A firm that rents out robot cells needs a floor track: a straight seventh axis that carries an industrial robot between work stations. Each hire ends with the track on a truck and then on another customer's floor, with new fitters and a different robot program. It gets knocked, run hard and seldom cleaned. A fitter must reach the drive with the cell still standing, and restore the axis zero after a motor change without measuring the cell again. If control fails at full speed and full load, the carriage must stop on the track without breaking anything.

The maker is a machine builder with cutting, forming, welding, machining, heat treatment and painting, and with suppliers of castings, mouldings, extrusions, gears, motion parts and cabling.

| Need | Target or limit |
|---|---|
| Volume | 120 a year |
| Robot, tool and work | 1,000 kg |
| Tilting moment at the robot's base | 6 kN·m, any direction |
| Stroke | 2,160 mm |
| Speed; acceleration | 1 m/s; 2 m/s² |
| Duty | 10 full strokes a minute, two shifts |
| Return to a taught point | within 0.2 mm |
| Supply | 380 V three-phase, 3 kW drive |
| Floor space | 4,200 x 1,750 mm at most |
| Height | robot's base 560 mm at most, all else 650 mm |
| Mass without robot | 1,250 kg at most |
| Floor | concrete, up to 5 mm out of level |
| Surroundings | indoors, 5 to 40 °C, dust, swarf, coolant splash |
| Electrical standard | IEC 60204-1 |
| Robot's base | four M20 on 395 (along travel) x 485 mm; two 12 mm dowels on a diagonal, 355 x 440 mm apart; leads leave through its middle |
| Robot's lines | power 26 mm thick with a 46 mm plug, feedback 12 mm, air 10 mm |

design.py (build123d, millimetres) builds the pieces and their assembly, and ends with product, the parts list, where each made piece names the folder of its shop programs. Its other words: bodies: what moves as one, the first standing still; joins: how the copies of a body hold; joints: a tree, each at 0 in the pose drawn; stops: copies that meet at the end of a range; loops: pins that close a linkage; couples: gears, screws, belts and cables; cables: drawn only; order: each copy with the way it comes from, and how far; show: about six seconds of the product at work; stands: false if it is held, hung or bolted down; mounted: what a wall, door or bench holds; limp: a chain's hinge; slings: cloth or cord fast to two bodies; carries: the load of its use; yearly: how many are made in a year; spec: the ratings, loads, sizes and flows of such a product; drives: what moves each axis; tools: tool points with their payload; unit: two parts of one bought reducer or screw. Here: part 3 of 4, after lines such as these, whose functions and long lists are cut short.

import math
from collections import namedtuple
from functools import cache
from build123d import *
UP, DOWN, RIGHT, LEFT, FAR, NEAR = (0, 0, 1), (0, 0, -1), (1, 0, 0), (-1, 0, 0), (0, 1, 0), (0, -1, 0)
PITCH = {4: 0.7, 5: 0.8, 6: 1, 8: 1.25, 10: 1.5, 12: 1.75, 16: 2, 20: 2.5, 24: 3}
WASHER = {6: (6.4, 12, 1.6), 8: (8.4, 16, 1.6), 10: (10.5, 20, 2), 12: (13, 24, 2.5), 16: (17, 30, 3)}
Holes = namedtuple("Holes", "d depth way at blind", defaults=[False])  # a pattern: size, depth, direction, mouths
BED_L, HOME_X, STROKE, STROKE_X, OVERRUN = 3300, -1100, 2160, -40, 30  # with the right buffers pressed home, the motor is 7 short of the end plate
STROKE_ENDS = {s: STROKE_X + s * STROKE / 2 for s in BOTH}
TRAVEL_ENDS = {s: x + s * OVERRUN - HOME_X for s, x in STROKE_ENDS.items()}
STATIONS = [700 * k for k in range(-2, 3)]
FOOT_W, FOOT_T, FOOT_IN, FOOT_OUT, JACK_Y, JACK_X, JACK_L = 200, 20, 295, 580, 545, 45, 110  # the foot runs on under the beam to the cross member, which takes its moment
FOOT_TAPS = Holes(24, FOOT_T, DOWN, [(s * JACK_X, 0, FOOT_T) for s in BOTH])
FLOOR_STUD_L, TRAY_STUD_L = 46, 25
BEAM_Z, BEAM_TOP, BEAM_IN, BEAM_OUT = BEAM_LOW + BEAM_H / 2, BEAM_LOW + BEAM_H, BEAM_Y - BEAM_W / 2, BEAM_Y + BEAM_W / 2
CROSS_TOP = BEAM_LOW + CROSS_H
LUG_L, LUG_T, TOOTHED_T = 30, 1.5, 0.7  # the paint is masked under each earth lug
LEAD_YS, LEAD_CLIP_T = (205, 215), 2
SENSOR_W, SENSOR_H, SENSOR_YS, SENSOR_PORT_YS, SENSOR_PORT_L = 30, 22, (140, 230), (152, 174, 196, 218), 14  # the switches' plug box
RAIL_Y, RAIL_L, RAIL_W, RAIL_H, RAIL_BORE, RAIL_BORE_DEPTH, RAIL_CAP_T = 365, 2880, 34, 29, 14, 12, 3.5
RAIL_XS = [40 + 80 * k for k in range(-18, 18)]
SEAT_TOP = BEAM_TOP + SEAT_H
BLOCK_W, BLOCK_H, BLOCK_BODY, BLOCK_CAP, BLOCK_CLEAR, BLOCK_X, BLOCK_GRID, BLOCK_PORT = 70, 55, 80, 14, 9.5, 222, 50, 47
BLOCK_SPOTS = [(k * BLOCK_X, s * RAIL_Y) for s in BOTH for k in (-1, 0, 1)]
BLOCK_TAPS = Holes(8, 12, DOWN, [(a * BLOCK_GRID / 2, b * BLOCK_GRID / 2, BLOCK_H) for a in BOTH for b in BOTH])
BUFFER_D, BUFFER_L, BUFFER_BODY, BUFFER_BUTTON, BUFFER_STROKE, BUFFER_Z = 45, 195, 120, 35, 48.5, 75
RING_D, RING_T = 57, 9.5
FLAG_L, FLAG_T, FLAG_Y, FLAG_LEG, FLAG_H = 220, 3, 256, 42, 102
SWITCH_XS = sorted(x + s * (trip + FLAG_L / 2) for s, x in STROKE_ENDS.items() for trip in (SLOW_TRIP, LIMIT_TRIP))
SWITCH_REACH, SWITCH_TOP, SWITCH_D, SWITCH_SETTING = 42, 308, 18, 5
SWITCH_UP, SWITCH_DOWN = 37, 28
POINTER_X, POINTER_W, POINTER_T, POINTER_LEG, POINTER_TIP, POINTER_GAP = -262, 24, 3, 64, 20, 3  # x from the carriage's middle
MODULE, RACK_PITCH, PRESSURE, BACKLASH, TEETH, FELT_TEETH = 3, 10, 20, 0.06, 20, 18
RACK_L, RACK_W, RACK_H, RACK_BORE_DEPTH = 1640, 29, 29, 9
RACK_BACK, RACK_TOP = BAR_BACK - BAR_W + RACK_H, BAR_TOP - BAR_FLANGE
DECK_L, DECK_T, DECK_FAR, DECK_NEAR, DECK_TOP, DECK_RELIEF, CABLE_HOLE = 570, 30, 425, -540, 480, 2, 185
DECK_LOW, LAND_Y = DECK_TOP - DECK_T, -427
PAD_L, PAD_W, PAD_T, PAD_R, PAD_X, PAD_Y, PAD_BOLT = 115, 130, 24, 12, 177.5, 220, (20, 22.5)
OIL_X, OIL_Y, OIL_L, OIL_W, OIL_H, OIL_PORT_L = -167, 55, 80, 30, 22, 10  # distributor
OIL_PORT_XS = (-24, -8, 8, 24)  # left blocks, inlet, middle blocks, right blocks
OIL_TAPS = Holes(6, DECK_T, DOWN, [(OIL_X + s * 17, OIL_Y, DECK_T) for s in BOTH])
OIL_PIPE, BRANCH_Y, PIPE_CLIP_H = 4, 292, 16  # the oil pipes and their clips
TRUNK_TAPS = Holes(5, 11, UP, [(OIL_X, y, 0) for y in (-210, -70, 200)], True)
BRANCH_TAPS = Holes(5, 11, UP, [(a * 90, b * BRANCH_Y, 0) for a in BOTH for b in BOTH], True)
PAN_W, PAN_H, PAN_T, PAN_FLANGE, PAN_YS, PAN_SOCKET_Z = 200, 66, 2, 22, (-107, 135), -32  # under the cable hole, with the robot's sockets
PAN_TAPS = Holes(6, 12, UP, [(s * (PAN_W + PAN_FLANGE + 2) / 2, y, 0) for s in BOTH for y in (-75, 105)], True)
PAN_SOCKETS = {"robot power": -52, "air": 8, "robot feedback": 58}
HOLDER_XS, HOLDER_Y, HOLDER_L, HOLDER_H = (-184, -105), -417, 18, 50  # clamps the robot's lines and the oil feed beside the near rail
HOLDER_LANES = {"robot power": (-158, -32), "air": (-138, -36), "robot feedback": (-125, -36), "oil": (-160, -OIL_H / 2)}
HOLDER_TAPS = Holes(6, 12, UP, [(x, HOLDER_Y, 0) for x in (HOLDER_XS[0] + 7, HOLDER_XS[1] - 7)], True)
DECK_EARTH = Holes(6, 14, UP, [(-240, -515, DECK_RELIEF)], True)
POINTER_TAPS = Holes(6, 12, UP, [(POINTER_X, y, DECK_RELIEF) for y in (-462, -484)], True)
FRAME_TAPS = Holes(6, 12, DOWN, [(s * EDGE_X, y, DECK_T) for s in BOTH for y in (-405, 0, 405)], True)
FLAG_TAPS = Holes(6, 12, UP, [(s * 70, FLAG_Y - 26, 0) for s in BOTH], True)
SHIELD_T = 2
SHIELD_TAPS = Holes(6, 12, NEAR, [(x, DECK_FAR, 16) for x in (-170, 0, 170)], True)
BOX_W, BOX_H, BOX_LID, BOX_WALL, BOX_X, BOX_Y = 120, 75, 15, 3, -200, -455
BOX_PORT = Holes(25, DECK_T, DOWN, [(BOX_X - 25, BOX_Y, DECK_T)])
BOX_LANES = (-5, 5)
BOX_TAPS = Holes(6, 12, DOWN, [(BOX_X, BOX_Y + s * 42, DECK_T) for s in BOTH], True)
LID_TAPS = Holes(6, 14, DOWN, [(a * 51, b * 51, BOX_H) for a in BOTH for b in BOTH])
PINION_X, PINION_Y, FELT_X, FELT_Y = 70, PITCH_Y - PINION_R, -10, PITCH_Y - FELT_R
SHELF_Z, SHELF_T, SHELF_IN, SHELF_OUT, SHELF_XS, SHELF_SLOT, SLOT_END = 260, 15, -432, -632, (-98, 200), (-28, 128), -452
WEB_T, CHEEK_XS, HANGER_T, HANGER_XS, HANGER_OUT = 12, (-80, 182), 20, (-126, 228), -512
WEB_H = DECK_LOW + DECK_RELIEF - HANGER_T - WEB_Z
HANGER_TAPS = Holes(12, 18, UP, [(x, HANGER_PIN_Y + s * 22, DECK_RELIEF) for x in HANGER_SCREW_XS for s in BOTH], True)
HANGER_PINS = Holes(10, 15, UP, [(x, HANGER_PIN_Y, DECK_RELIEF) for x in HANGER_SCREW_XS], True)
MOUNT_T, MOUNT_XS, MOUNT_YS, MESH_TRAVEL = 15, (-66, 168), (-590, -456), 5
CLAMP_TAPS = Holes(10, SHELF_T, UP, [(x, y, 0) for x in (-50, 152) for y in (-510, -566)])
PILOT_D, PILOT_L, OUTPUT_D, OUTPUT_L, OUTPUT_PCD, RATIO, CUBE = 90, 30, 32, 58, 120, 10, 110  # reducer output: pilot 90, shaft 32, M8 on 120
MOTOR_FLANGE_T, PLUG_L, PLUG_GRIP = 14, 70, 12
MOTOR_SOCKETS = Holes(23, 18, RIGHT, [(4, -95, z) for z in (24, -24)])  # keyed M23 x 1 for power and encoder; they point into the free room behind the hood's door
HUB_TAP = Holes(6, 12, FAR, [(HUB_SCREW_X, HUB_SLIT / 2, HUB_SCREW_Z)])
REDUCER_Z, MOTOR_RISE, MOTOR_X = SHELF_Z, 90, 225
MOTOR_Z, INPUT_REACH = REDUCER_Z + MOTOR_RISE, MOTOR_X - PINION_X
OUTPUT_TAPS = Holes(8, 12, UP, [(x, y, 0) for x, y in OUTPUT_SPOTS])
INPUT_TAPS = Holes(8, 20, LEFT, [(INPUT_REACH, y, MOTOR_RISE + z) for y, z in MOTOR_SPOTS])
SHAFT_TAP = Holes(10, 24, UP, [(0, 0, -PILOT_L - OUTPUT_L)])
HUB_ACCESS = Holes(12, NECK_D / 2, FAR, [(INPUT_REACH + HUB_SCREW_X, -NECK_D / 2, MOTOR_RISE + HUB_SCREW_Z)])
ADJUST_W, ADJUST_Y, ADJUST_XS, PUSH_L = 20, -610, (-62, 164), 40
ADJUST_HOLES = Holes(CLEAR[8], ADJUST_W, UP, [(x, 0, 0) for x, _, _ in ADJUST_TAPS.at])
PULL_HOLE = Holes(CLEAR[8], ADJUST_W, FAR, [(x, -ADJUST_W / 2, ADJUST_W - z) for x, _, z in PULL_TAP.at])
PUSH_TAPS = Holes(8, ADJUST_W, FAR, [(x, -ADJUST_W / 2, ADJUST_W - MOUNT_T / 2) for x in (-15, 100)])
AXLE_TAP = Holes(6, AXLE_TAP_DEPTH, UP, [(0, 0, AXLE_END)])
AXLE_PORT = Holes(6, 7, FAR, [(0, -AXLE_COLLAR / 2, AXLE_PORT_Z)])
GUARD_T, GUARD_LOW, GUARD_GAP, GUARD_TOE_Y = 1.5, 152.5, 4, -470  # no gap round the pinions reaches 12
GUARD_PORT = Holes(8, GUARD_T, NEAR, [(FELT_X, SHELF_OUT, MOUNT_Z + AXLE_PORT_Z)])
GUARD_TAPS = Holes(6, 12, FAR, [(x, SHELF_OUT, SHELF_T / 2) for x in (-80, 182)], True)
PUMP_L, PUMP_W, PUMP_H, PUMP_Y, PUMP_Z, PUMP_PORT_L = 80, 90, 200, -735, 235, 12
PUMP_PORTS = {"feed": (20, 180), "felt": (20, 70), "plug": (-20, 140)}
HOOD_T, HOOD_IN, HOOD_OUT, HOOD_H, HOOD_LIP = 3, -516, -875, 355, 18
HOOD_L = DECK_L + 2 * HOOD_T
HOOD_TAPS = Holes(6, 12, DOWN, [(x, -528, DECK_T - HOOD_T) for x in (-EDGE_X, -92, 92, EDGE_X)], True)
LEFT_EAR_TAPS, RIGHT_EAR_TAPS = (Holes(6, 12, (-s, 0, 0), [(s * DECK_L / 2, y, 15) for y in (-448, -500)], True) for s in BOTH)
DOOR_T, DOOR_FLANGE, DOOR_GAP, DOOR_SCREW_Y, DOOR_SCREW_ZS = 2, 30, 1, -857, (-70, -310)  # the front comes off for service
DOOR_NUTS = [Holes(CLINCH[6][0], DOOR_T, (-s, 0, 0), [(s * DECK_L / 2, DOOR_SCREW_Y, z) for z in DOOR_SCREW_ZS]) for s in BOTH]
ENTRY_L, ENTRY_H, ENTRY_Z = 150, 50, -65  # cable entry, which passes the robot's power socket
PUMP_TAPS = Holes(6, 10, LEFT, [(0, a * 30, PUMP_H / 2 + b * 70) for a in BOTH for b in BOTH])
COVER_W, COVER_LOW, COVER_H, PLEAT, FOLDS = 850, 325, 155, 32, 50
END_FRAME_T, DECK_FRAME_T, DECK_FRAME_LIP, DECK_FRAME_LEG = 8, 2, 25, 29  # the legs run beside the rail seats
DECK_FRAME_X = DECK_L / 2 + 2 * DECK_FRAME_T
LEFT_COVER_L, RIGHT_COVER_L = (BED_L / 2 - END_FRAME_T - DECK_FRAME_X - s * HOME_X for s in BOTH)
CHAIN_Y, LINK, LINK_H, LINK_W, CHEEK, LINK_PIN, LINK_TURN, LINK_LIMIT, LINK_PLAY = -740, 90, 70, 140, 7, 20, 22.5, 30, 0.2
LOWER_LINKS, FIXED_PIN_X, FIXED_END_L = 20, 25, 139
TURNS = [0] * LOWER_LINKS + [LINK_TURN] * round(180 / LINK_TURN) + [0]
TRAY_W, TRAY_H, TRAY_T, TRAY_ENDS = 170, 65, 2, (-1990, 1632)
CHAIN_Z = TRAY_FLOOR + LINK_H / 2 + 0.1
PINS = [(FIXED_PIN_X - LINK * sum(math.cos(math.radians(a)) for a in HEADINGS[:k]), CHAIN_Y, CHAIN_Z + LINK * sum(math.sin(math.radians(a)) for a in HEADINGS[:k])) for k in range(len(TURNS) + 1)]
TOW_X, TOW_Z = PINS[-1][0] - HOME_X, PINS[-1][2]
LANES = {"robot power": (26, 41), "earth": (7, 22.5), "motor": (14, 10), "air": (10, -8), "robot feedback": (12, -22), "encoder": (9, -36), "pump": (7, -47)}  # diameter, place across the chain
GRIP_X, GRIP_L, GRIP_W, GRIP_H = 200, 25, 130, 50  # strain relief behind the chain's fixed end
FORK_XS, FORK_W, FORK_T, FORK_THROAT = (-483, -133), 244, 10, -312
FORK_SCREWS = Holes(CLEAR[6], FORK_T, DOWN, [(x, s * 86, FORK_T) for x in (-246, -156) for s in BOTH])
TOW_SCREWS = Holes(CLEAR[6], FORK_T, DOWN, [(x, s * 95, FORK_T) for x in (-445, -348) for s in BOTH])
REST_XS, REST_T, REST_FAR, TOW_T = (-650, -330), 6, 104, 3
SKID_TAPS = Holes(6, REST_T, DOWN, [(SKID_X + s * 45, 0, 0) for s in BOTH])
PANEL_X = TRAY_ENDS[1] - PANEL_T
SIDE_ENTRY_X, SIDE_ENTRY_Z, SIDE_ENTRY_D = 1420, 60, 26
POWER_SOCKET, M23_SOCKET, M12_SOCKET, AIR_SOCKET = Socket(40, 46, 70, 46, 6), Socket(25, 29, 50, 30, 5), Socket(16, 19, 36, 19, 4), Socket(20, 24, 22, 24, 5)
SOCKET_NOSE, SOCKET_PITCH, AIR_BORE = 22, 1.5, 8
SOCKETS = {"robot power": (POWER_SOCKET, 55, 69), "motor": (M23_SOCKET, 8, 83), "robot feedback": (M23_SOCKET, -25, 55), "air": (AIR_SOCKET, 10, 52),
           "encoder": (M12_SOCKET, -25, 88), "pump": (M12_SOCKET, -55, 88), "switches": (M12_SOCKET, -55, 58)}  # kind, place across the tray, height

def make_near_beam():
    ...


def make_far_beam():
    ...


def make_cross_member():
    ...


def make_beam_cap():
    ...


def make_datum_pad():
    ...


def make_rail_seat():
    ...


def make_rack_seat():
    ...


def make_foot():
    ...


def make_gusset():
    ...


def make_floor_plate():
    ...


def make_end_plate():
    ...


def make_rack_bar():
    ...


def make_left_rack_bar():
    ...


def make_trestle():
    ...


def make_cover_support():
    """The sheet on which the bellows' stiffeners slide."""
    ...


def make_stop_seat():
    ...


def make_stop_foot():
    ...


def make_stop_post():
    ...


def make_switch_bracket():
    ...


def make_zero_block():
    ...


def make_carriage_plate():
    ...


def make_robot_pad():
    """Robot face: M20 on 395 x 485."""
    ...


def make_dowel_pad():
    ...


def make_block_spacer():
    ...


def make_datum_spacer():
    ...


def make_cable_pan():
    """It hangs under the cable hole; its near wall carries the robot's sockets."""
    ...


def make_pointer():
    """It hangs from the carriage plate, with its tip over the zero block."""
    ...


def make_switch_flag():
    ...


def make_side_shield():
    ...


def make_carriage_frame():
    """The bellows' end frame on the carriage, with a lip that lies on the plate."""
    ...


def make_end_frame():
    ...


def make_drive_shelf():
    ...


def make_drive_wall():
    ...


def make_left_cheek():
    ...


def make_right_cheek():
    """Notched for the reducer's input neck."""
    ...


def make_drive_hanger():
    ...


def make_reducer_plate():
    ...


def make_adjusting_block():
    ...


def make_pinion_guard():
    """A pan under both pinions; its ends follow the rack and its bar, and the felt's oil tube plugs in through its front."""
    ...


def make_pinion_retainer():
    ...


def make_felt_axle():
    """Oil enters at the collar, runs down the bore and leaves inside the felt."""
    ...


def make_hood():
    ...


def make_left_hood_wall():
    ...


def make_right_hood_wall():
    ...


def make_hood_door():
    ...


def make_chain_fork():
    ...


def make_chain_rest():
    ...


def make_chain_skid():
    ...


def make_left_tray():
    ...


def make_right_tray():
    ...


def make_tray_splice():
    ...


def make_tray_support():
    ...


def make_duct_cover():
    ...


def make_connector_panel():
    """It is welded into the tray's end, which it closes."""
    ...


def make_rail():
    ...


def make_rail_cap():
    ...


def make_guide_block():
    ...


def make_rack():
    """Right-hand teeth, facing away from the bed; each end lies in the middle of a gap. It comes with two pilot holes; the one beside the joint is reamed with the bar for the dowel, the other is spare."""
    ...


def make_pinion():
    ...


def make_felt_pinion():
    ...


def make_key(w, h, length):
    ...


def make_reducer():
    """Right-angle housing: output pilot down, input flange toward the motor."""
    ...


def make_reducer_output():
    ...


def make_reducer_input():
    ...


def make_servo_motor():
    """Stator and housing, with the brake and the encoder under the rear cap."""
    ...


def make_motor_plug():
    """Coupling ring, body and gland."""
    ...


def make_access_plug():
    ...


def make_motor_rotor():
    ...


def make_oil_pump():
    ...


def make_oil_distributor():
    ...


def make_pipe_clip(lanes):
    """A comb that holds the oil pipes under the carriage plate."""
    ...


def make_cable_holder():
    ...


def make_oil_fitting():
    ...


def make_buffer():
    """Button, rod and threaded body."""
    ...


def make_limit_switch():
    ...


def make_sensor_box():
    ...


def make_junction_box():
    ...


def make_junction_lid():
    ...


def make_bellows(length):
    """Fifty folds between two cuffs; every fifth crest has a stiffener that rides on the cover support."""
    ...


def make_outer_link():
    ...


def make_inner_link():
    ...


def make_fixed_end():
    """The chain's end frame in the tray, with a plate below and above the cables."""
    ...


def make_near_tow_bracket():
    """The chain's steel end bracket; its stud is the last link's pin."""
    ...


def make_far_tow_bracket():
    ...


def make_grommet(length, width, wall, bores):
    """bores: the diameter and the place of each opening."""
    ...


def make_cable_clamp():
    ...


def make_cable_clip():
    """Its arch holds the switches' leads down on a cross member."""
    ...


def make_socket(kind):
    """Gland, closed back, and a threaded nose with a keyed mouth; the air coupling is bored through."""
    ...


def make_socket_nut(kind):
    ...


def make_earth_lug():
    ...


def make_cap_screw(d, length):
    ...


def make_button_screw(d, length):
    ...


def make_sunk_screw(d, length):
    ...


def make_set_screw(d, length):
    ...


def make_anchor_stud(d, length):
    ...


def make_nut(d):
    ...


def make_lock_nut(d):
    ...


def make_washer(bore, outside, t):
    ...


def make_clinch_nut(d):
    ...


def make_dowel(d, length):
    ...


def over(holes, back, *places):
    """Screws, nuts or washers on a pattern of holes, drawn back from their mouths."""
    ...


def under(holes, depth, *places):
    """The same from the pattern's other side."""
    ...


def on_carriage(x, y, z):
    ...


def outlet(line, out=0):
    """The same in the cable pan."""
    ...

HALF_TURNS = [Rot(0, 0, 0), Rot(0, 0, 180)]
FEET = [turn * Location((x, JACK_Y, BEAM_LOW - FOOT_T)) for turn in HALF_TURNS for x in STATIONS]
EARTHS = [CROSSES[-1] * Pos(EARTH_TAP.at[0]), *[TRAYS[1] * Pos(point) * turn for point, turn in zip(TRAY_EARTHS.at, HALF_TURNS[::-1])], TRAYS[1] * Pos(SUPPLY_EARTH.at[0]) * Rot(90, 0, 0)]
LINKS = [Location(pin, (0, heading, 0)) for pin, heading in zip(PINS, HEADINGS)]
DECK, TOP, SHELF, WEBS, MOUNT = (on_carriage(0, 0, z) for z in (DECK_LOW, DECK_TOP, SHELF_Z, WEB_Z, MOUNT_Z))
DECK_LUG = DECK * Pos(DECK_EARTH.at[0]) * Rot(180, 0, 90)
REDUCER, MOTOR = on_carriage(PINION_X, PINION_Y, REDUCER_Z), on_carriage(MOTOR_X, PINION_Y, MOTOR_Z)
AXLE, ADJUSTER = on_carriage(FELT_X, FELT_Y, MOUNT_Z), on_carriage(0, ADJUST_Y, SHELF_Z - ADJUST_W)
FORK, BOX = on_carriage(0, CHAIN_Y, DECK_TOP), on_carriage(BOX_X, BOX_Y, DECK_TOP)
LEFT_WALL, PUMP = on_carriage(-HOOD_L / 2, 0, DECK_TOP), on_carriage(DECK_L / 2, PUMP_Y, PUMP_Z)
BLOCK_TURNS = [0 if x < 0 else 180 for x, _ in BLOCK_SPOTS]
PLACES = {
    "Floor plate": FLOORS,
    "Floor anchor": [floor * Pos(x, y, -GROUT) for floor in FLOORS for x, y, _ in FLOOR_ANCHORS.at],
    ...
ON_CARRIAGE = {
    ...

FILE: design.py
    "Robot pad": [TOP * turn * Pos(-PAD_X, PAD_Y, 0) for turn in HALF_TURNS],
    "Dowel pad": [TOP * turn * Pos(PAD_X, PAD_Y, 0) for turn in HALF_TURNS],
    "Switch flag": [DECK],
    "Flag screw": over(FLAG_TAPS, FLAG_T, DECK),
    "Side shield": [DECK * Pos(0, DECK_FAR, 0)],
    "Shield screw": over(SHIELD_TAPS, SHIELD_T, DECK),
    "Oil distributor": [DECK * Pos(OIL_X, OIL_Y, 0)],
    "Distributor screw": under(OIL_TAPS, DECK_T + OIL_H, DECK),
    "Trunk clip": [DECK * Pos(point) for point in TRUNK_TAPS.at],
    "Branch clip": [DECK * Pos(point) * Rot(0, 0, 90) for point in BRANCH_TAPS.at],
    "Pipe clip screw": over(TRUNK_TAPS, PIPE_CLIP_H, DECK) + over(BRANCH_TAPS, PIPE_CLIP_H, DECK),
    "Cable holder": [DECK],
    "Holder screw": over(HOLDER_TAPS, HOLDER_H, DECK),
    "Cable pan": [DECK],
    "Pan screw": over(PAN_TAPS, PAN_T, DECK),
    "Power socket": outlet("robot power"),
    "Feedback socket": outlet("robot feedback"),
    "Air coupling": outlet("air"),
    "Power socket nut": outlet("robot power", PAN_T),
    "Socket nut": outlet("robot feedback", PAN_T),
    "Air coupling nut": outlet("air", PAN_T),
    "Earth lug": [DECK_LUG],
    "Earth washer": over(DECK_EARTH, LUG_T, DECK),
    "Earth screw": over(DECK_EARTH, LUG_T + TOOTHED_T, DECK),
    "Drive shelf": [SHELF],
    "Drive wall": [WEBS * Pos(0, SHELF_IN, 0)],
    "Left cheek": [WEBS * Pos(CHEEK_XS[0], 0, 0)],
    "Right cheek": [WEBS * Pos(CHEEK_XS[1], 0, 0)],

    "Drive hanger": [WEBS * Pos(0, 0, WEB_H)],
    "Hanger screw": over(HANGER_TAPS, HANGER_T, DECK),
    "Hanger dowel": over(HANGER_PINS, 1 - HANGER_PINS.depth, DECK),
    "Reducer plate": [MOUNT],
    "Clamp washer": over(CLAMP_TAPS, MOUNT_T, SHELF),
    "Clamp screw": over(CLAMP_TAPS, MOUNT_T + WASHER[10][2], SHELF),
    "Adjusting block": [ADJUSTER],
    "Adjuster screw": over(ADJUST_HOLES, 0, ADJUSTER),
    "Pull screw": over(PULL_HOLE, 0, ADJUSTER),
    "Push screw": over(PUSH_TAPS, PUSH_L + ADJUST_Y - ADJUST_W / 2 - MOUNT_YS[0], ADJUSTER),
    "Push nut": over(PUSH_TAPS, 0, ADJUSTER),
    "Reducer": [REDUCER],
    "Reducer screw": over(OUTPUT_TAPS, MOUNT_T, REDUCER),
    "Servo motor": [MOTOR],
    "Motor screw": over(INPUT_TAPS, MOTOR_FLANGE_T, REDUCER),
    "Motor plug": over(MOTOR_SOCKETS, -PLUG_GRIP, MOTOR),
    "Access plug": over(HUB_ACCESS, 0, REDUCER),
    "Felt axle": [AXLE],
    "Axle nut": [AXLE * Pos(0, 0, MOUNT_T)],
    "Felt washer": over(AXLE_TAP, 0, AXLE),
    "Felt screw": over(AXLE_TAP, 1.6, AXLE),
    "Oil fitting": over(AXLE_PORT, 0, AXLE),
    "Pinion guard": [on_carriage(0, 0, 0)],
    "Guard screw": over(GUARD_TAPS, GUARD_T, SHELF),
    "Guard grommet": under(GUARD_PORT, 0, on_carriage(0, 0, 0)),
    "Hood": [TOP],
    "Left hood wall": [LEFT_WALL],
    "Right hood wall": [TOP * Pos(DECK_L / 2, 0, 0)],
    "Hood screw": over(HOOD_TAPS, HOOD_T, DECK) + over(LEFT_EAR_TAPS, HOOD_T, DECK) + over(RIGHT_EAR_TAPS, HOOD_T, DECK),
    "Hood nut": under(FORK_SCREWS, FORK_T + HOOD_T, FORK),
    "Hood grommet": [LEFT_WALL * Location(Plane.YZ) * Pos(CHAIN_Y, ENTRY_Z, 0)],
    "Hood door": [TOP],
    "Door nut": [place for holes in DOOR_NUTS for place in under(holes, DOOR_T, TOP)],
    "Door screw": [place for holes in DOOR_NUTS for place in over(holes, HOOD_T, TOP)],
    "Oil pump": [PUMP],
    "Pump screw": over(PUMP_TAPS, HOOD_T, PUMP),
    "Pointer": [DECK],
    "Pointer screw": over(POINTER_TAPS, POINTER_T, DECK),
    "Chain fork": [FORK],
    "Fork screw": over(FORK_SCREWS, 0, FORK),
    "Chain rest": [FORK],
    "Chain skid": [FORK],
    "Skid screw": over(SKID_TAPS, FORK_T - 0.08, FORK),
    "Near tow bracket": [FORK * Pos(0, 0, FORK_T)],
    "Far tow bracket": [FORK * Pos(0, 0, FORK_T)],
    "Tow screw": over(TOW_SCREWS, TOW_T, FORK),
    "Junction box": [BOX],
    "Box grommet": [DECK * Pos(*BOX_PORT.at[0][:2], DECK_RELIEF)],
    "Box screw": over(BOX_TAPS, BOX_WALL, DECK),
    "Junction lid": [BOX * Pos(0, 0, BOX_H)],
    "Lid screw": over(LID_TAPS, BOX_LID - 6, BOX),
    "Carriage frame": [on_carriage(0, 0, COVER_LOW) * turn for turn in HALF_TURNS],
    "Frame screw": over(FRAME_TAPS, DECK_FRAME_T, DECK),
    "Left bellows": [on_carriage(0, 0, COVER_LOW) * Rot(0, 0, 180) * Pos(DECK_FRAME_X, 0, 0)],
    "Right bellows": [on_carriage(DECK_FRAME_X, 0, COVER_LOW)],
}
PLACES |= {piece: PLACES.get(piece, []) + places for piece, places in ON_CARRIAGE.items()}


def copies(name, piece):
    return [place * piece for place in PLACES[name]]


if __name__ == "__main__":
    assembly = Compound(children=[
        *copies("Floor plate", make_floor_plate()),  # Floor plate
        *copies("Floor anchor", make_anchor_stud(16, FLOOR_STUD_L)),  # Floor anchor
        *copies("Anchor washer", make_washer(*WASHER[16])),  # Anchor washer
        *copies("Anchor nut", make_nut(16)),  # Anchor nut
        *copies("Near beam", make_near_beam()),  # Near beam
        *copies("Far beam", make_far_beam()),  # Far beam
        *copies("Cross member", make_cross_member()),  # Cross member
        *copies("Beam cap", make_beam_cap()),  # Beam cap
        *copies("Datum pad", make_datum_pad()),  # Datum pad
        *copies("Rail seat", make_rail_seat()),  # Rail seat
        *copies("Rack seat", make_rack_seat()),  # Rack seat
        *copies("Foot", make_foot()),  # Foot
        *copies("Gusset", make_gusset()),  # Gusset
        *copies("Levelling screw", make_set_screw(24, JACK_L)),  # Levelling screw
        *copies("Levelling nut", make_nut(24)),  # Levelling nut
        *copies("Hold-down washer", make_washer(*WASHER[16])),  # Hold-down washer
        *copies("Hold-down screw", make_cap_screw(16, 65)),  # Hold-down screw
        *copies("Rail", make_rail()),  # Rail
        *copies("Rail screw", make_cap_screw(8, 30)),  # Rail screw
        *copies("Rail cap", make_rail_cap()),  # Rail cap
        *copies("Left rack bar", make_left_rack_bar()),  # Left rack bar
        *copies("Rack bar", make_rack_bar()),  # Rack bar
        *copies("Rack", make_rack()),  # Rack
        *copies("Rack screw", make_cap_screw(8, 35)),  # Rack screw
        *copies("Rack dowel", make_dowel(8, 40)),  # Rack dowel
        *copies("Bar screw", make_cap_screw(10, 40)),  # Bar screw
        *copies("Bar dowel", make_dowel(10, 50)),  # Bar dowel
        *copies("Trestle", make_trestle()),  # Trestle
        *copies("Trestle screw", make_cap_screw(6, 12)),  # Trestle screw
        *copies("Cover support", make_cover_support()),  # Cover support
        *copies("Support screw", make_button_screw(4, 8)),  # Support screw
        *copies("Earth lug", make_earth_lug()),  # Earth lug
        *copies("Earth washer", make_washer(6.4, 11, TOOTHED_T)),  # Earth washer
        *copies("Earth screw", make_cap_screw(6, 14)),  # Earth screw
        *copies("Earth nut", make_lock_nut(6)),  # Earth nut
        *copies("Cable clip", make_cable_clip()),  # Cable clip
        *copies("Clip screw", make_cap_screw(5, 8)),  # Clip screw
        *copies("Sensor box", make_sensor_box()),  # Sensor box
        *copies("Sensor box screw", make_cap_screw(5, 30)),  # Sensor box screw
        *copies("Switch bracket", make_switch_bracket()),  # Switch bracket
        *copies("Switch bracket screw", make_cap_screw(6, 12)),  # Switch bracket screw
        *copies("Limit switch", make_limit_switch()),  # Limit switch
        *copies("Switch nut", make_nut(18)),  # Switch nut
        *copies("Zero block", make_zero_block()),  # Zero block
        *copies("Zero block screw", make_cap_screw(5, 12)),  # Zero block screw
        *copies("Stop seat", make_stop_seat()),  # Stop seat
        *copies("Stop foot", make_stop_foot()),  # Stop foot
        *copies("Stop post", make_stop_post()),  # Stop post
        *copies("Stop screw", make_cap_screw(12, 40)),  # Stop screw
        *copies("Buffer", make_buffer()),  # Buffer
        *copies("Buffer ring", make_washer(BUFFER_D, RING_D, RING_T)),  # Buffer ring
        *copies("End plate", make_end_plate()),  # End plate
        *copies("End washer", make_washer(*WASHER[16])),  # End washer
        *copies("End bolt", make_cap_screw(16, 35)),  # End bolt
        *copies("End frame", make_end_frame()),  # End frame
        *copies("End frame screw", make_cap_screw(6, 20)),  # End frame screw
        *copies("Tray support", make_tray_support()),  # Tray support
        *copies("Tray anchor", make_anchor_stud(12, TRAY_STUD_L)),  # Tray anchor
        *copies("Tray anchor nut", make_nut(12)),  # Tray anchor nut
        *copies("Left tray", make_left_tray()),  # Left tray
        *copies("Right tray", make_right_tray()),  # Right tray
        *copies("Tray screw", make_button_screw(8, 20)),  # Tray screw
        *copies("Tray nut", make_lock_nut(8)),  # Tray nut
        *copies("Tray grommet", make_grommet(SIDE_ENTRY_D, SIDE_ENTRY_D, TRAY_T, [(SIDE_ENTRY_D - 4.5, 0)])),  # Tray grommet
        *copies("Tray splice", make_tray_splice()),  # Tray splice
        *copies("Splice screw", make_button_screw(6, 12)),  # Splice screw
        *copies("Splice nut", make_lock_nut(6)),  # Splice nut
        *copies("Connector panel", make_connector_panel()),  # Connector panel
        *copies("Power socket", make_socket(POWER_SOCKET)),  # Power socket
        *copies("Motor socket", make_socket(M23_SOCKET)),  # Motor socket
        *copies("Feedback socket", make_socket(M23_SOCKET)),  # Feedback socket
        *copies("Encoder socket", make_socket(M12_SOCKET)),  # Encoder socket
        *copies("Pump socket", make_socket(M12_SOCKET)),  # Pump socket
        *copies("Signal socket", make_socket(M12_SOCKET)),  # Signal socket
        *copies("Air coupling", make_socket(AIR_SOCKET)),  # Air coupling
        *copies("Power socket nut", make_socket_nut(POWER_SOCKET)),  # Power socket nut
        *copies("Socket nut", make_socket_nut(M23_SOCKET)),  # Socket nut
        *copies("Signal socket nut", make_socket_nut(M12_SOCKET)),  # Signal socket nut
        *copies("Air coupling nut", make_socket_nut(AIR_SOCKET)),  # Air coupling nut
        *copies("Duct cover", make_duct_cover()),  # Duct cover
        *copies("Duct nut", make_clinch_nut(5)),  # Duct nut
        *copies("Duct screw", make_button_screw(5, 10)),  # Duct screw
        *copies("Fixed chain end", make_fixed_end()),  # Fixed chain end
        *copies("Fixed end screw", make_cap_screw(6, 30)),  # Fixed end screw
        *copies("Fixed end nut", make_lock_nut(6)),  # Fixed end nut
        *copies("Cable clamp", make_cable_clamp()),  # Cable clamp
        *copies("Cable clamp screw", make_cap_screw(6, 60)),  # Cable clamp screw
        *copies("Cable clamp nut", make_lock_nut(6)),  # Cable clamp nut
        *copies("Outer link", make_outer_link()),  # Outer link
        *copies("Inner link", make_inner_link()),  # Inner link
        *copies("Pinion", make_pinion()),  # Pinion
        *copies("Reducer output", make_reducer_output()),  # Reducer output
        *copies("Pinion key", make_key(10, 8, 50)),  # Pinion key
        *copies("Pinion retainer", make_pinion_retainer()),  # Pinion retainer
        *copies("Retainer screw", make_sunk_screw(10, 35)),  # Retainer screw
        *copies("Reducer input", make_reducer_input()),  # Reducer input
        *copies("Hub screw", make_cap_screw(6, 16)),  # Hub screw
        *copies("Motor rotor", make_motor_rotor()),  # Motor rotor
        *copies("Motor key", make_key(8, 7, 36)),  # Motor key
        *copies("Felt pinion", make_felt_pinion()),  # Felt pinion
        *copies("Guide block", make_guide_block()),  # Guide block
        *copies("Datum spacer", make_datum_spacer()),  # Datum spacer
        *copies("Block spacer", make_block_spacer()),  # Block spacer
        *copies("Carriage plate", make_carriage_plate()),  # Carriage plate
        *copies("Block screw", make_cap_screw(8, 80)),  # Block screw
        *copies("Robot pad", make_robot_pad()),  # Robot pad
        *copies("Dowel pad", make_dowel_pad()),  # Dowel pad
        *copies("Switch flag", make_switch_flag()),  # Switch flag
        *copies("Flag screw", make_cap_screw(6, 12)),  # Flag screw
        *copies("Side shield", make_side_shield()),  # Side shield
        *copies("Shield screw", make_button_screw(6, 12)),  # Shield screw
        *copies("Oil distributor", make_oil_distributor()),  # Oil distributor
        *copies("Distributor screw", make_cap_screw(6, 35)),  # Distributor screw
        *copies("Trunk clip", make_pipe_clip(OIL_PORT_XS)),  # Trunk clip
        *copies("Branch clip", make_pipe_clip(OIL_PORT_XS[1:3])),  # Branch clip
        *copies("Pipe clip screw", make_button_screw(5, 25)),  # Pipe clip screw
        *copies("Cable holder", make_cable_holder()),  # Cable holder
        *copies("Holder screw", make_cap_screw(6, 60)),  # Holder screw
        *copies("Cable pan", make_cable_pan()),  # Cable pan
        *copies("Pan screw", make_cap_screw(6, 12)),  # Pan screw
        *copies("Drive shelf", make_drive_shelf()),  # Drive shelf
        *copies("Drive wall", make_drive_wall()),  # Drive wall
        *copies("Left cheek", make_left_cheek()),  # Left cheek
        *copies("Right cheek", make_right_cheek()),  # Right cheek
        *copies("Drive hanger", make_drive_hanger()),  # Drive hanger
        *copies("Hanger screw", make_cap_screw(12, 35)),  # Hanger screw
        *copies("Hanger dowel", make_dowel(10, 32)),  # Hanger dowel
        *copies("Reducer plate", make_reducer_plate()),  # Reducer plate
        *copies("Clamp washer", make_washer(*WASHER[10])),  # Clamp washer
        *copies("Clamp screw", make_cap_screw(10, 30)),  # Clamp screw
        *copies("Adjusting block", make_adjusting_block()),  # Adjusting block
        *copies("Adjuster screw", make_cap_screw(8, 35)),  # Adjuster screw
        *copies("Pull screw", make_cap_screw(8, 40)),  # Pull screw
        *copies("Push screw", make_set_screw(8, PUSH_L)),  # Push screw
        *copies("Push nut", make_nut(8)),  # Push nut
        *copies("Reducer", make_reducer()),  # Reducer
        *copies("Reducer screw", make_cap_screw(8, 25)),  # Reducer screw
        *copies("Servo motor", make_servo_motor()),  # Servo motor
        *copies("Motor screw", make_cap_screw(8, 30)),  # Motor screw
        *copies("Motor plug", make_motor_plug()),  # Motor plug
        *copies("Access plug", make_access_plug()),  # Access plug
        *copies("Felt axle", make_felt_axle()),  # Felt axle
        *copies("Axle nut", make_lock_nut(12)),  # Axle nut
        *copies("Felt washer", make_washer(6.4, 18, 1.6)),  # Felt washer
        *copies("Felt screw", make_cap_screw(6, 12)),  # Felt screw
        *copies("Oil fitting", make_oil_fitting()),  # Oil fitting
        *copies("Pinion guard", make_pinion_guard()),  # Pinion guard
        *copies("Guard screw", make_button_screw(6, 12)),  # Guard screw
        *copies("Guard grommet", make_grommet(GUARD_PORT.d, GUARD_PORT.d, GUARD_T, [(OIL_PIPE, 0)])),  # Guard grommet
        *copies("Hood", make_hood()),  # Hood
        *copies("Left hood wall", make_left_hood_wall()),  # Left hood wall
        *copies("Right hood wall", make_right_hood_wall()),  # Right hood wall
        *copies("Hood screw", make_cap_screw(6, 12)),  # Hood screw
        *copies("Hood nut", make_clinch_nut(6)),  # Hood nut
        *copies("Hood grommet", make_grommet(ENTRY_L, ENTRY_H, HOOD_T, LANES.values())),  # Hood grommet
        *copies("Hood door", make_hood_door()),  # Hood door
        *copies("Door nut", make_clinch_nut(6)),  # Door nut
        *copies("Door screw", make_button_screw(6, 12)),  # Door screw
        *copies("Oil pump", make_oil_pump()),  # Oil pump
        *copies("Pump screw", make_button_screw(6, 12)),  # Pump screw
        *copies("Pointer", make_pointer()),  # Pointer
        *copies("Pointer screw", make_cap_screw(6, 12)),  # Pointer screw
        *copies("Chain fork", make_chain_fork()),  # Chain fork
        *copies("Fork screw", make_cap_screw(6, 20)),  # Fork screw
        *copies("Chain rest", make_chain_rest()),  # Chain rest
        *copies("Chain skid", make_chain_skid()),  # Chain skid
        *copies("Skid screw", make_sunk_screw(6, 16)),  # Skid screw
        *copies("Near tow bracket", make_near_tow_bracket()),  # Near tow bracket
        *copies("Far tow bracket", make_far_tow_bracket()),  # Far tow bracket
        *copies("Tow screw", make_button_screw(6, 20)),  # Tow screw
        *copies("Junction box", make_junction_box()),  # Junction box
        *copies("Box grommet", make_grommet(BOX_PORT.d, BOX_PORT.d, DECK_T - DECK_RELIEF + BOX_WALL, [(LANES["pump"][0], x) for x in BOX_LANES])),  # Box grommet
        *copies("Box screw", make_cap_screw(6, 12)),  # Box screw
        *copies("Junction lid", make_junction_lid()),  # Junction lid
        *copies("Lid screw", make_cap_screw(6, 20)),  # Lid screw
        *copies("Carriage frame", make_carriage_frame()),  # Carriage frame
        *copies("Frame screw", make_button_screw(6, 12)),  # Frame screw
        *copies("Left bellows", make_bellows(LEFT_COVER_L)),  # Left bellows
        *copies("Right bellows", make_bellows(RIGHT_COVER_L)),  # Right bellows
    ])


# The product

GREY, DARK, YELLOW, WHITE, BLACK, ZINC = "#a3a8a8 paint", "#3a3a3a paint", "#eded00 paint", "white paint", "blackened steel", "zinc steel"
S235, DC01, C45, FREE_CUTTING = "mild steel S235", "steel DC01", "steel C45", "free-cutting steel 11SMnPb30"
GUIDE, RACK_SET = "profile rail guide size 35, preloaded square blocks", "ground helical rack set, module 3: hardened racks, pinion and felt lubricating pinion"
SERVO = "AC servo motor 380 V 3 kW, 9.5 N m at 3000 rpm, 24 V brake, absolute encoder"
GEARBOX, CHAIN = "right-angle hypoid reducer 10:1, 300 N m, clamping input hub", "half-enclosed cable chain 50 x 110, pitch 90, R175"
ENCLOSURE = "die-cast junction box 120 x 120 x 90 with terminal rail"


def named(*pieces):
    return [f"{piece}-{k + 1}" for piece in pieces for k in range(len(PLACES[piece]))]


def carried(*pieces):
    """The copies that ride on the carriage."""
    return [name for piece in pieces for name in named(piece)[-len(ON_CARRIAGE[piece]):]]


def fixed(*pieces):
    return [name for name in named(*pieces) if name not in carried(*ON_CARRIAGE)]


def made(finish, *pieces, material=S235):
    return {piece: {"folder": piece.lower().replace(" ", "_"), "material": material, "finish": finish} for piece in pieces}


def standard(name, *pieces, finish=BLACK):
    return {piece: {"bought": name, "finish": finish} for piece in pieces}


def unit(name, material, finish, grams, *threads):
    return {"bought": name, "material": material, "finish": finish, "grams": grams, "threads": [one for group in threads for one in group]}


def thread(holes, male=False, pitch=None):
    return [{"male": male, "d": holes.d, "pitch": pitch or PITCH[holes.d], "from": list(point), "to": list(Vector(point) + Vector(holes.way) * holes.depth)} for point in holes.at]


def stud(d, start, end, pitch=None, male=True):
    return thread(Holes(d, end - start, UP, [(0, 0, start)]), male, pitch)


def socket(name, kind, material, grams):
    return unit(name, material, "chrome", grams, stud(kind.thread, 0, SOCKET_NOSE, SOCKET_PITCH))


def socket_nut(kind, grams):
    return unit(f"bulkhead nut M{kind.thread} x {SOCKET_PITCH}", "brass", "chrome", grams, stud(kind.thread, 0, kind.nut, SOCKET_PITCH, False))


def put(way, travel, *pieces):
    """One step for each piece's copies, for a single copy, or for a group."""
    return [{"put": named(piece) if piece in PLACES else [piece], "from": list(way), "travel": travel} for piece in pieces]


def screwed(piece, travel=110):
    """Screws, nuts and washers, each along its own axis: one step for each direction."""
    ways = {}
    for name, place in zip(named(piece), PLACES[piece]):
        ways.setdefault(tuple(round(v) for v in place.z_axis.direction), []).append(name)
    return [{"put": names, "from": list(way), "travel": travel} for way, names in ways.items()]


def group(name, first, *steps):
    return [{"group": name, "steps": [{"put": [first]}, *steps]}]


def together(way, travel, *copies):
    return [{"put": list(copies), "from": list(way), "travel": travel}]


def earthed(k, way):
    return put(way, 40, f"Earth lug-{k}", f"Earth washer-{k}", f"Earth screw-{k}")


LINK_NAMES = [f"{'Inner' if k % 2 else 'Outer'} link-{k // 2 + 1}" for k in range(len(LINKS))]
LINK_BODIES = [f"link {k + 1}" for k in range(len(LINKS))]
CLINCHED = {"Hood nut": "Hood", "Door nut": "Hood door", "Duct nut": "Duct cover"}
SIDE_BEAMS = ("Far beam-1", "Near beam-1")
RACK_BARS = named("Left rack bar", "Rack bar")
AIR_MOUTHS = (SOCKET_NOSE - 2, 2 - AIR_SOCKET.back)
SOCKET_NUTS = ("Power socket nut", "Socket nut", "Air coupling nut")


def rolled(travel):
    """The chain's joints at that travel: a link enters the loop as another leaves it. The last joint finds its own angle."""
    whole, part = divmod(travel / (2 * LINK), 1)
    turn = lambda k: TURNS[k] if k < len(TURNS) else 0
    angles = [(1 - part) * turn(k + int(whole)) + part * turn(k + int(whole) + 1) for k in range(len(TURNS) - 1)]
    reach = LINK / math.sin(half := math.radians(LINK_TURN / 2))
    lean = half * (2 * part - 1)
    rise = reach * (math.cos(lean) - math.cos(half))
    exact = 2 * LINK * whole + LINK + reach * math.sin(lean) + math.sqrt(LINK ** 2 - rise ** 2) - LINK
    return {"travel": round(exact, 3), **{body: round(angle - start, 3) for body, angle, start in zip(LINK_BODIES, angles, TURNS)}}


def route(body, *points):
    """Points (x, y, z, direction) of a cable; on the carriage x counts from its middle."""
    return [[body, [x + HOME_X * (body == "carriage"), y, z], list(way)] for x, y, z, way in points]


def behind(line, way):
    """Where a line meets the back of its socket in the connector panel."""
    kind, y, z = SOCKETS[line]
    return PANEL_X - kind.back, CHAIN_Y + y, z, way


def at_lug(lug, way):
    return *(lug * Pos(LUG_L, 0, 4.5)).position, way


def at_pump(port, way):
    y, z = PUMP_PORTS[port]
    return DECK_L / 2 - PUMP_L - PUMP_PORT_L, PUMP_Y + y, PUMP_Z + z, way


def at_motor(k):
    x, y, z = MOTOR_SOCKETS.at[k]
    return MOTOR_X + x + PLUG_GRIP - PLUG_L, PINION_Y + y, MOTOR_Z + z, RIGHT


def through_chain(name, finish, *onward):
    """A line from its socket or lug, along the duct, round the chain in its lane and into the hood."""
    d, lane = LANES[name]
    y = CHAIN_Y + lane
    start = behind(name, LEFT) if name in SOCKETS else at_lug(EARTHS[1], LEFT)
    in_duct = route("bed", start, (start[0] - 130, y, CHAIN_Z, LEFT), (GRIP_X + GRIP_L, y, CHAIN_Z, LEFT), (FIXED_PIN_X + 45, y, CHAIN_Z, LEFT))
    links = [[body, list((place * Pos(-LINK / 2, lane, 0)).position), list(-place.x_axis.direction)] for body, place in zip(LINK_BODIES, LINKS)]
    moving = route("carriage", (TOW_X, y, TOW_Z, RIGHT), (-HOOD_L / 2 - 4, y, DECK_TOP + ENTRY_Z, RIGHT), (-DECK_L / 2 + 4, y, DECK_TOP + ENTRY_Z, RIGHT), *onward)
    return {"d": d, "finish": finish, "through": in_duct + links + moving}


def to_pan(line):
    """The last stretch of a robot's line: through the holder under the carriage plate, to its socket in the cable pan."""
    x, z = HOLDER_LANES[line]
    held = [(x, y, DECK_LOW + z, FAR) for y in (-580, HOLDER_Y + 2 * LANES[line][0])]
    return *held, (PAN_SOCKETS[line], PAN_YS[0] - SOCKETS[line][0].back, DECK_LOW + PAN_SOCKET_Z, FAR)


def to_box(k, z):
    """From under the hood, up through the seal to the junction box's terminals."""
    (x, y, _), radius = BOX_PORT.at[0], 40
    x += BOX_LANES[k]
    return (x, y - radius, z, FAR), (x, y, z + radius, UP), (x, y, DECK_TOP + 50, UP)


def pipe(*corners, radius=12):
    """A rigid oil pipe's points and directions, with a bend at each corner."""
    points = [Vector(corner) for corner in corners]
    ways = [(b - a).normalized() for a, b in zip(points, points[1:])]
    bends = [end for point, before, after in zip(points[1:], ways, ways[1:]) for end in ((*(point - before * radius), before), (*(point + after * radius), after))]
    return [(*points[0], ways[0]), *bends, (*points[-1], ways[-1])]


def oil_line(block):
    """From the distributor along the trunk clips, across through the branch clips, and down on to a block's port."""
    (x, y), port = BLOCK_SPOTS[block], (0, 2, 3)[block % 3]
    side, x, z, trunk = math.copysign(1, y), x + BLOCK_PORT * math.cos(math.radians(BLOCK_TURNS[block])), DECK_LOW - OIL_H / 2, OIL_X + OIL_PORT_XS[port]
    turns = (BRANCH_Y + 8, BRANCH_Y + 42) if port == 0 else [BRANCH_Y + OIL_PORT_XS[4 - port]] * 2
    corners = [(trunk, OIL_Y + side * (OIL_W / 2 + OIL_PORT_L), z), (trunk, side * turns[0], z), (x, side * turns[1], z), (x, y, z), (x, y, SEAT_TOP + BLOCK_H + 8)]
    return {"d": OIL_PIPE, "finish": "copper", "through": route("carriage", *pipe(*corners))}


def oil_feed():
    """From the pump over the cables in the hood, through the holder and the trunk clips to the distributor's inlet."""
    (x, _), inlet, z, (*start, _) = HOLDER_LANES["oil"], OIL_X + OIL_PORT_XS[1], DECK_LOW - OIL_H / 2, at_pump("feed", LEFT)
    corners = [start, (100, start[1], start[2]), (40, start[1], z), (x, start[1], z), (x, -345, z), (inlet, -310, z), (inlet, OIL_Y - OIL_W / 2 - OIL_PORT_L, z)]
    return {"d": OIL_PIPE, "finish": "copper", "through": route("carriage", *pipe(*corners))}


def to_side_entry(x):
    """From inside the bed: under a foot, between its screws, and through the tray's grommet."""
    x += SIDE_ENTRY_X
    return (x, -280, 36, NEAR), (x, -FOOT_OUT, 36, NEAR), *[(x, CHAIN_Y + TRAY_W / 2 + y, SIDE_ENTRY_Z, NEAR) for y in (4, -4)]


def switch_cable(k):
    """From a switch to the sensor box; those of the left end run through the clips."""
    x, y, z = SWITCH_XS[k], BEAM_IN - SWITCH_REACH, CROSS_TOP + 4
    along = [(x + 110, LEAD_YS[k], z, RIGHT), (STATIONS[-2] + 60, LEAD_YS[k], z, RIGHT)] if x < 0 else [(x + 70, SENSOR_PORT_YS[k], z, RIGHT)]
    end = (STATIONS[-1] - SENSOR_W / 2 - SENSOR_PORT_L, SENSOR_PORT_YS[k], CROSS_TOP + SENSOR_H / 2, RIGHT)
    return {"d": 5, "finish": "black rubber", "through": route("bed", (x, y, SWITCH_TOP - SWITCH_DOWN - 12, DOWN), *along, end)}


SHOW_STEP = LINK / 3
SHOW_STOPS = [SHOW_STEP * k for k in range(int((STROKE_ENDS[1] - HOME_X) // SHOW_STEP) + 1)]

product = {
    "name": "Robot seventh axis floor track, 2160 stroke",
    "yearly": 120,
    "pieces": {
        **made(GREY, "Near beam", "Far beam", "Cross member", "Beam cap", "Rail seat", "Rack seat", "Gusset", "End plate", "Stop seat", "Stop foot", "Stop post", "Rack bar", "Left rack bar"),
        **made("steel", "Datum pad"),
        "Foot": {**made(GREY, "Foot")["Foot"], "threads": thread(FOOT_TAPS)},
        **made(GREY, "Carriage plate", "Datum spacer", "Block spacer", "Drive shelf", "Drive wall", "Left cheek", "Right cheek", "Drive hanger", "Chain fork", "Chain rest", "Trestle", "End frame"),
        **made(GREY, "Hood", "Left hood wall", "Right hood wall", "Hood door", "Side shield", "Pinion guard", "Cable pan", "Cover support", material=DC01),
        **made(GREY, "Left tray", "Right tray", "Connector panel", material=DC01),  # the paint is masked under the sockets, so that their housings are earthed
        **made("#7c8080 paint", "Tray splice", material=DC01),
        **made("#8a8a90 paint", "Carriage frame", material=DC01),
        **made(ZINC, "Switch bracket", "Switch flag", "Pointer", material=DC01),
        **made(ZINC, "Zero block"),
        **made(WHITE, "Duct cover", material=DC01),
        **made("#e0e0e0 paint", "Tray support"),
        **made(DARK, "Floor plate"),
        **made(YELLOW, "Robot pad", "Dowel pad"),
        **made(BLACK, "Reducer plate", "Adjusting block", "Pinion retainer", material=C45),

        **made(BLACK, "Felt axle", material=FREE_CUTTING),
        **made("black plastic", "Chain skid", material="acetal (POM)"),
        "Rail": unit(GUIDE, "bearing steel 100Cr6", "steel", 18100),
        "Rail cap": unit("press-in cap for a size 35 rail's screw holes", "acetal (POM)", "green plastic", 0.6),
        "Guide block": unit(GUIDE, "bearing steel 100Cr6", "steel", 1450, thread(BLOCK_TAPS)),
        "Rack": unit(RACK_SET, C45, "steel", 9300),
        "Pinion": unit(RACK_SET, "case-hardening steel 16MnCr5", "steel", 820),
        "Felt pinion": unit(RACK_SET, "felt", "#c8b89a felt", 30),
        "Reducer": unit(GEARBOX, "aluminium", "#d8d8d8 paint", 7500, thread(OUTPUT_TAPS), thread(INPUT_TAPS)),
        "Reducer output": unit(GEARBOX, "steel", "steel", 2300, thread(SHAFT_TAP)),
        "Reducer input": unit(GEARBOX, "steel", "steel", 1000, thread(HUB_TAP)),
        "Access plug": unit("sealing plug 12", "HDPE", "black plastic", 1),
        "Servo motor": unit(SERVO, "aluminium", WHITE, 10500, thread(MOTOR_SOCKETS, True, 1)),
        "Motor plug": unit("keyed M23 cable plug, 630 V 30 A for power and brake, 17 poles for the encoder", "zinc", "chrome", 110, stud(MOTOR_SOCKETS.d, 0, PLUG_GRIP, 1, False)),
        "Motor rotor": unit(SERVO, "steel", "steel", 3500),
        "Pinion key": unit("parallel key DIN 6885 A 10 x 8 x 50", C45, "steel", 30),
        "Motor key": unit("parallel key DIN 6885 A 8 x 7 x 36", C45, "steel", 15),
        "Oil pump": unit("electric oil pump 24 V 20 W, 1 litre, with level switch and a metered second outlet", "aluminium", "#c4c8c8 paint", 2400, thread(PUMP_TAPS)),
        "Oil distributor": unit("metering oil distributor, 6 outlets", "aluminium", "aluminium", 190),
        "Oil fitting": unit("push-in fitting M6 for 4 mm tube", "brass", "brass", 8, stud(6, -5, 0)),
        "Buffer": unit("hydraulic shock absorber M45 x 1.5, stroke 48.5, 740 J", "steel", BLACK, 1360, stud(BUFFER_D, -BUFFER_L, BUFFER_BODY - BUFFER_L, 1.5)),
        "Buffer ring": unit("locking ring M45 x 1.5", "steel", BLACK, 70, stud(BUFFER_D, 0, RING_T, 1.5, False)),
        "Limit switch": unit("inductive safety limit switch M18, 24 V, two channels, normally closed, range 5", "brass", "chrome", 70, stud(SWITCH_D, -SWITCH_DOWN, SWITCH_UP - 1, 1)),
        "Switch nut": unit("sensor nut M18 x 1", "brass", "chrome", 8, stud(SWITCH_D, 0, 4, 1, False)),
        "Junction box": unit(ENCLOSURE, "aluminium", "#8c9090 paint", 700, thread(LID_TAPS)),
        "Junction lid": unit(ENCLOSURE, "aluminium", "#8c9090 paint", 250),
        "Sensor box": unit("passive sensor box, four M12 sockets, 24 V 4 A, IP67", "PA6-GF30", "yellow plastic", 110),
        "Power socket": socket("keyed bulkhead socket M40, 24 poles and earth, 630 V 25 A, IP67, with gland", POWER_SOCKET, "aluminium", 280),
        "Motor socket": socket("keyed bulkhead socket M23, 3 poles and earth 630 V 30 A, brake pair, IP67, with gland", M23_SOCKET, "zinc", 120),
        "Feedback socket": socket("keyed bulkhead socket M23, 17 poles, screened, IP67, with gland", M23_SOCKET, "zinc", 110),
        "Encoder socket": socket("keyed bulkhead socket M12, 8 poles, 30 V 2 A, screened, IP67, with gland", M12_SOCKET, "brass", 40),
        "Pump socket": socket("keyed bulkhead socket M12, 4 poles, 60 V 4 A, IP67, with gland", M12_SOCKET, "brass", 40),
        "Signal socket": socket("keyed bulkhead socket M12, 12 poles, 30 V 1.5 A, screened, IP67, with gland", M12_SOCKET, "brass", 40),
        "Air coupling": socket("push-in bulkhead coupling for 10 mm air hose, 10 bar", AIR_SOCKET, "brass", 60),
        "Power socket nut": socket_nut(POWER_SOCKET, 29),
        "Socket nut": socket_nut(M23_SOCKET, 12),
        "Signal socket nut": socket_nut(M12_SOCKET, 4),
        "Air coupling nut": socket_nut(AIR_SOCKET, 8),
        "Earth lug": unit("crimp cable lug 10 mm2, M6", "copper", "copper", 8),
        "Left bellows": unit("scaled bellows cover 850 x 155, 50 folds, closed up", "fabric", "#343434 fabric", 11000),
        "Right bellows": unit("scaled bellows cover 850 x 155, 50 folds, drawn out", "fabric", "#3c3c3c fabric", 11000),
        "Outer link": unit(CHAIN, "PA6-GF30", "#3a3a3a plastic", 260),
        "Inner link": unit(CHAIN, "PA6-GF30", "#3a3a3a plastic", 280),
        "Fixed chain end": unit(CHAIN, "PA6-GF30", "#3a3a3a plastic", 450),
        "Near tow bracket": unit(CHAIN, "steel", ZINC, 290),
        "Far tow bracket": unit(CHAIN, "steel", ZINC, 290),
        "Hood grommet": unit("split seven-way cable grommet 150 x 50, with strain relief", "rubber NBR", "black rubber", 44),
        "Cable clamp": unit("split seven-way strain relief cable clamp", "PA6", "black plastic", 170),
        "Cable clip": unit("cable clamp clip for two 5 mm leads", "PA6", "black plastic", 2),
        "Cable holder": unit("split four-way strain relief cable clamp", "PA6", "black plastic", 65),
        "Trunk clip": unit("split pipe clip for four 4 mm pipes", "PA6", "black plastic", 12),
        "Branch clip": unit("split pipe clip for two 4 mm pipes", "PA6", "black plastic", 6),
        "Earth washer": unit("toothed lock washer DIN 6798 A M6", "spring steel", ZINC, 0.4),
        "Box grommet": unit("two-way sealing cable grommet 25 x 31, IP65, with strain relief", "rubber NBR", "black rubber", 16),
        "Tray grommet": unit("cable grommet 26", "rubber NBR", "black rubber", 2),
        "Guard grommet": unit("cable grommet 8", "rubber NBR", "black rubber", 0.5),
        "Floor anchor": unit("bonded floor anchor M16: sleeve 22 x 115, flush with the concrete, and removable socket stud, length above the floor", "steel", ZINC, 69, stud(16, 0, FLOOR_STUD_L)),
        "Tray anchor": unit("bonded floor anchor M12: sleeve flush with the concrete, and removable socket stud, length above the floor", "steel", ZINC, 21, stud(12, 0, TRAY_STUD_L)),
        "Felt washer": unit("large washer ISO 7093 M6", "steel", ZINC, 3),
        **standard("ISO4026 M24x110", "Levelling screw"),
        **standard("ISO4026 M8x40", "Push screw"),
        **standard("ISO4762 M16x65", "Hold-down screw"),
        **standard("ISO4762 M16x35", "End bolt"),
        **standard("ISO4762 M12x40", "Stop screw"),
        **standard("ISO4762 M12x35", "Hanger screw"),
        **standard("ISO4762 M10x40", "Bar screw"),
        **standard("ISO4762 M10x30", "Clamp screw"),
        **standard("ISO4762 M8x80", "Block screw"),
        **standard("ISO4762 M8x40", "Pull screw"),
        **standard("ISO4762 M8x35", "Rack screw", "Adjuster screw"),
        **standard("ISO4762 M8x30", "Rail screw", "Motor screw"),
        **standard("ISO4762 M8x25", "Reducer screw"),
        **standard("ISO4762 M6x14", "Earth screw", finish=ZINC),
        **standard("ISO4762 M6x60", "Cable clamp screw", "Holder screw"),
        **standard("ISO4762 M6x35", "Distributor screw"),
        **standard("ISO4762 M6x30", "Fixed end screw"),
        **standard("ISO4762 M6x20", "End frame screw", "Fork screw", "Lid screw"),
        **standard("ISO4762 M6x12", "Trestle screw", "Switch bracket screw", "Flag screw", "Felt screw", "Hood screw", "Box screw", "Pan screw", "Pointer screw"),
        **standard("ISO4762 M6x16", "Hub screw"),
        **standard("ISO4762 M5x30", "Sensor box screw"),
        **standard("ISO4762 M5x12", "Zero block screw"),
        **standard("ISO4762 M5x8", "Clip screw"),
        **standard("ISO7380 M8x20", "Tray screw", finish=ZINC),
        **standard("ISO7380 M6x20", "Tow screw", finish=ZINC),
        **standard("ISO7380 M6x12", "Shield screw", "Guard screw", "Pump screw", "Frame screw", "Door screw", "Splice screw"),
        **standard("ISO7380 M5x25", "Pipe clip screw"),
        **standard("ISO7380 M4x8", "Support screw"),
        **standard("ISO7380 M5x10", "Duct screw"),
        **standard("ISO10642 M10x35", "Retainer screw"),  # set with thread locker, as are the felt screw and the drive's other screws
        **standard("ISO10642 M6x16", "Skid screw"),
        **standard("ISO4032 M24", "Levelling nut"),
        **standard("ISO4032 M16", "Anchor nut", finish=ZINC),
        **standard("ISO4032 M12", "Tray anchor nut", finish=ZINC),
        **standard("ISO4032 M8", "Push nut", finish=ZINC),
        **standard("ISO7040 M12", "Axle nut", finish=ZINC),
        **standard("ISO7040 M8", "Tray nut", finish=ZINC),
        **standard("ISO7040 M6", "Fixed end nut", "Cable clamp nut", "Earth nut", "Splice nut", finish=ZINC),
        **standard("ISO7089 M16", "Anchor washer", "End washer", "Hold-down washer"),
        **standard("ISO7089 M10", "Clamp washer"),
        **standard("CLINCH M6", "Hood nut", "Door nut", finish=ZINC),
        **standard("CLINCH M5", "Duct nut", finish=ZINC),
        **standard("ISO2338 8x40", "Rack dowel", finish="steel"),
        **standard("ISO2338 10x50", "Bar dowel", finish="steel"),
        **standard("ISO2338 10x32", "Hanger dowel", finish="steel"),
    },
    "bodies": {
        "bed": ["Near beam-1"],
        "carriage": carried(*ON_CARRIAGE),
        "pinion": named("Pinion", "Reducer output", "Pinion key", "Pinion retainer", "Retainer screw"),
        "rotor": named("Motor rotor", "Motor key", "Reducer input", "Hub screw"),
        "felt pinion": named("Felt pinion"),
        **{body: [name] for body, name in zip(LINK_BODIES, LINK_NAMES)},
    },
    "joins": [  # MAG fillets whose beads aren't drawn; bed, carriage and drive bracket are stress relieved at 600 C before they are milled
        *[[member, beam, "weld"] for member in named("Cross member") for beam in SIDE_BEAMS],
        *[[cap, SIDE_BEAMS[place.position.Y < 0], "weld"] for piece in ("Beam cap", "Datum pad", "Rail seat", "Stop seat", "Rack seat", "Foot", "Gusset") for cap, place in zip(named(piece), PLACES[piece])],
        *[[gusset, f"Foot-{k // 2 + 1}", "weld"] for k, gusset in enumerate(named("Gusset"))],
        *[[foot, f"Cross member-{STATIONS.index(round(place.position.X)) + 1}", "weld"] for foot, place in zip(named("Foot"), FEET)],
        *[[post, foot, "weld"] for post, foot in zip(named("Stop post"), named("Stop foot"))],
        *[[pad, "Carriage plate-1", "weld"] for pad in named("Robot pad", "Dowel pad", "Datum spacer", "Block spacer")],
        ["Connector panel-1", "Right tray-1", "weld"],
        *[[web, plate, "weld"] for web in named("Drive wall", "Left cheek", "Right cheek") for plate in named("Drive shelf", "Drive hanger")],
        *[[cheek, "Drive wall-1", "weld"] for cheek in named("Left cheek", "Right cheek")],
        *[[wall, "Hood-1", "weld"] for wall in named("Left hood wall", "Right hood wall")],
        *[[dowel, bar, "press"] for dowel, bar in zip(named("Rack dowel"), RACK_BARS)],
        *[[dowel, RACK_BARS[k // 2], "press"] for k, dowel in enumerate(named("Bar dowel"))],
        *[[dowel, "Carriage plate-1", "press"] for dowel in named("Hanger dowel")],
        *[[cap, f"Rail-{k // len(RAIL_XS) + 1}", "press"] for k, cap in enumerate(named("Rail cap"))],
        ["Pinion-1", "Reducer output-1", "press"],  # shrunk on
        ["Reducer input-1", "Motor rotor-1", "clamp"],
        ["Access plug-1", "Reducer-1", "press"],
        *[[nut, f"{sheet}-1", "press"] for piece, sheet in CLINCHED.items() for nut in named(piece)],
        ["Hood grommet-1", "Left hood wall-1", "snap"],
        ["Tray grommet-1", "Right tray-1", "snap"],
        ["Guard grommet-1", "Pinion guard-1", "snap"],
        ["Box grommet-1", "Junction box-1", "snap"],
        ["Right bellows-1", "Carriage frame-1", "glue"], ["Right bellows-1", "End frame-1", "glue"],  # the cuffs are bonded to their frames
        ["Left bellows-1", "Carriage frame-2", "glue"], ["Left bellows-1", "End frame-2", "glue"],
    ],
    "joints": [
        {"name": "travel", "type": "slide", "on": "bed", "moves": "carriage", "at": [HOME_X, 0, SEAT_TOP + RAIL_H], "axis": RIGHT, "range": list(TRAVEL_ENDS.values())},  # to the buffers' touch; they then give 48 more
        {"name": "pinion", "type": "hinge", "on": "carriage", "moves": "pinion", "at": REDUCER.position, "axis": UP},
        {"name": "rotor", "type": "hinge", "on": "carriage", "moves": "rotor", "at": MOTOR.position, "axis": RIGHT},
        {"name": "felt pinion", "type": "hinge", "on": "carriage", "moves": "felt pinion", "at": [HOME_X + FELT_X, FELT_Y, RACK_TOP - RACK_W / 2], "axis": UP},
        # the chain's stops against bending backward aren't drawn, and its last joint takes 6 degrees for the sag of the whole upper run
        *[{"name": body, "type": "hinge", "on": before, "moves": body, "at": pin, "axis": FAR, "range": [-turn - 6 * (body == LINK_BODIES[-1]), LINK_LIMIT - turn], "limp": True}
          for body, before, pin, turn in zip(LINK_BODIES, ["bed", *LINK_BODIES], PINS, TURNS)],
    ],
    "loops": [{"between": [LINK_BODIES[-1], "carriage"], "at": PINS[-1], "axis": FAR}],
    "stops": [{"joint": "travel", "at": TRAVEL_ENDS[-1], "between": ["Datum spacer-1", "Buffer-4"]}, {"joint": "travel", "at": TRAVEL_ENDS[1], "between": ["Datum spacer-3", "Buffer-1"]}],
    "couples": [
        {"follows": "pinion", "drive": "travel", "ratio": 360 / (TEETH * RACK_PITCH), "between": ["Pinion-1", "Rack-1"], "unit": True},  # 200 a turn
        {"follows": "felt pinion", "drive": "travel", "ratio": 360 / (FELT_TEETH * RACK_PITCH), "between": ["Felt pinion-1", "Rack-1"], "unit": True},
        {"follows": "rotor", "drive": "pinion", "ratio": RATIO, "between": ["Reducer input-1", "Reducer output-1"], "unit": True},
    ],
    # 9.5 N m (peak 24) x 10 x 0.94 / 0.0318 m; 3000 rpm / 10 x 200 mm
    "drives": [{"joint": "travel", "by": ["Servo motor-1", "Motor rotor-1"], "rated": 2800, "peak": 7000, "speed": 1000, "brake": True}],
    "tools": [{"on": "Carriage plate-1", "at": [HOME_X, 0, DECK_TOP + PAD_T], "payload_kg": 1000}],
    "slings": [["Left bellows-1", "bed", "carriage"], ["Right bellows-1", "bed", "carriage"]],
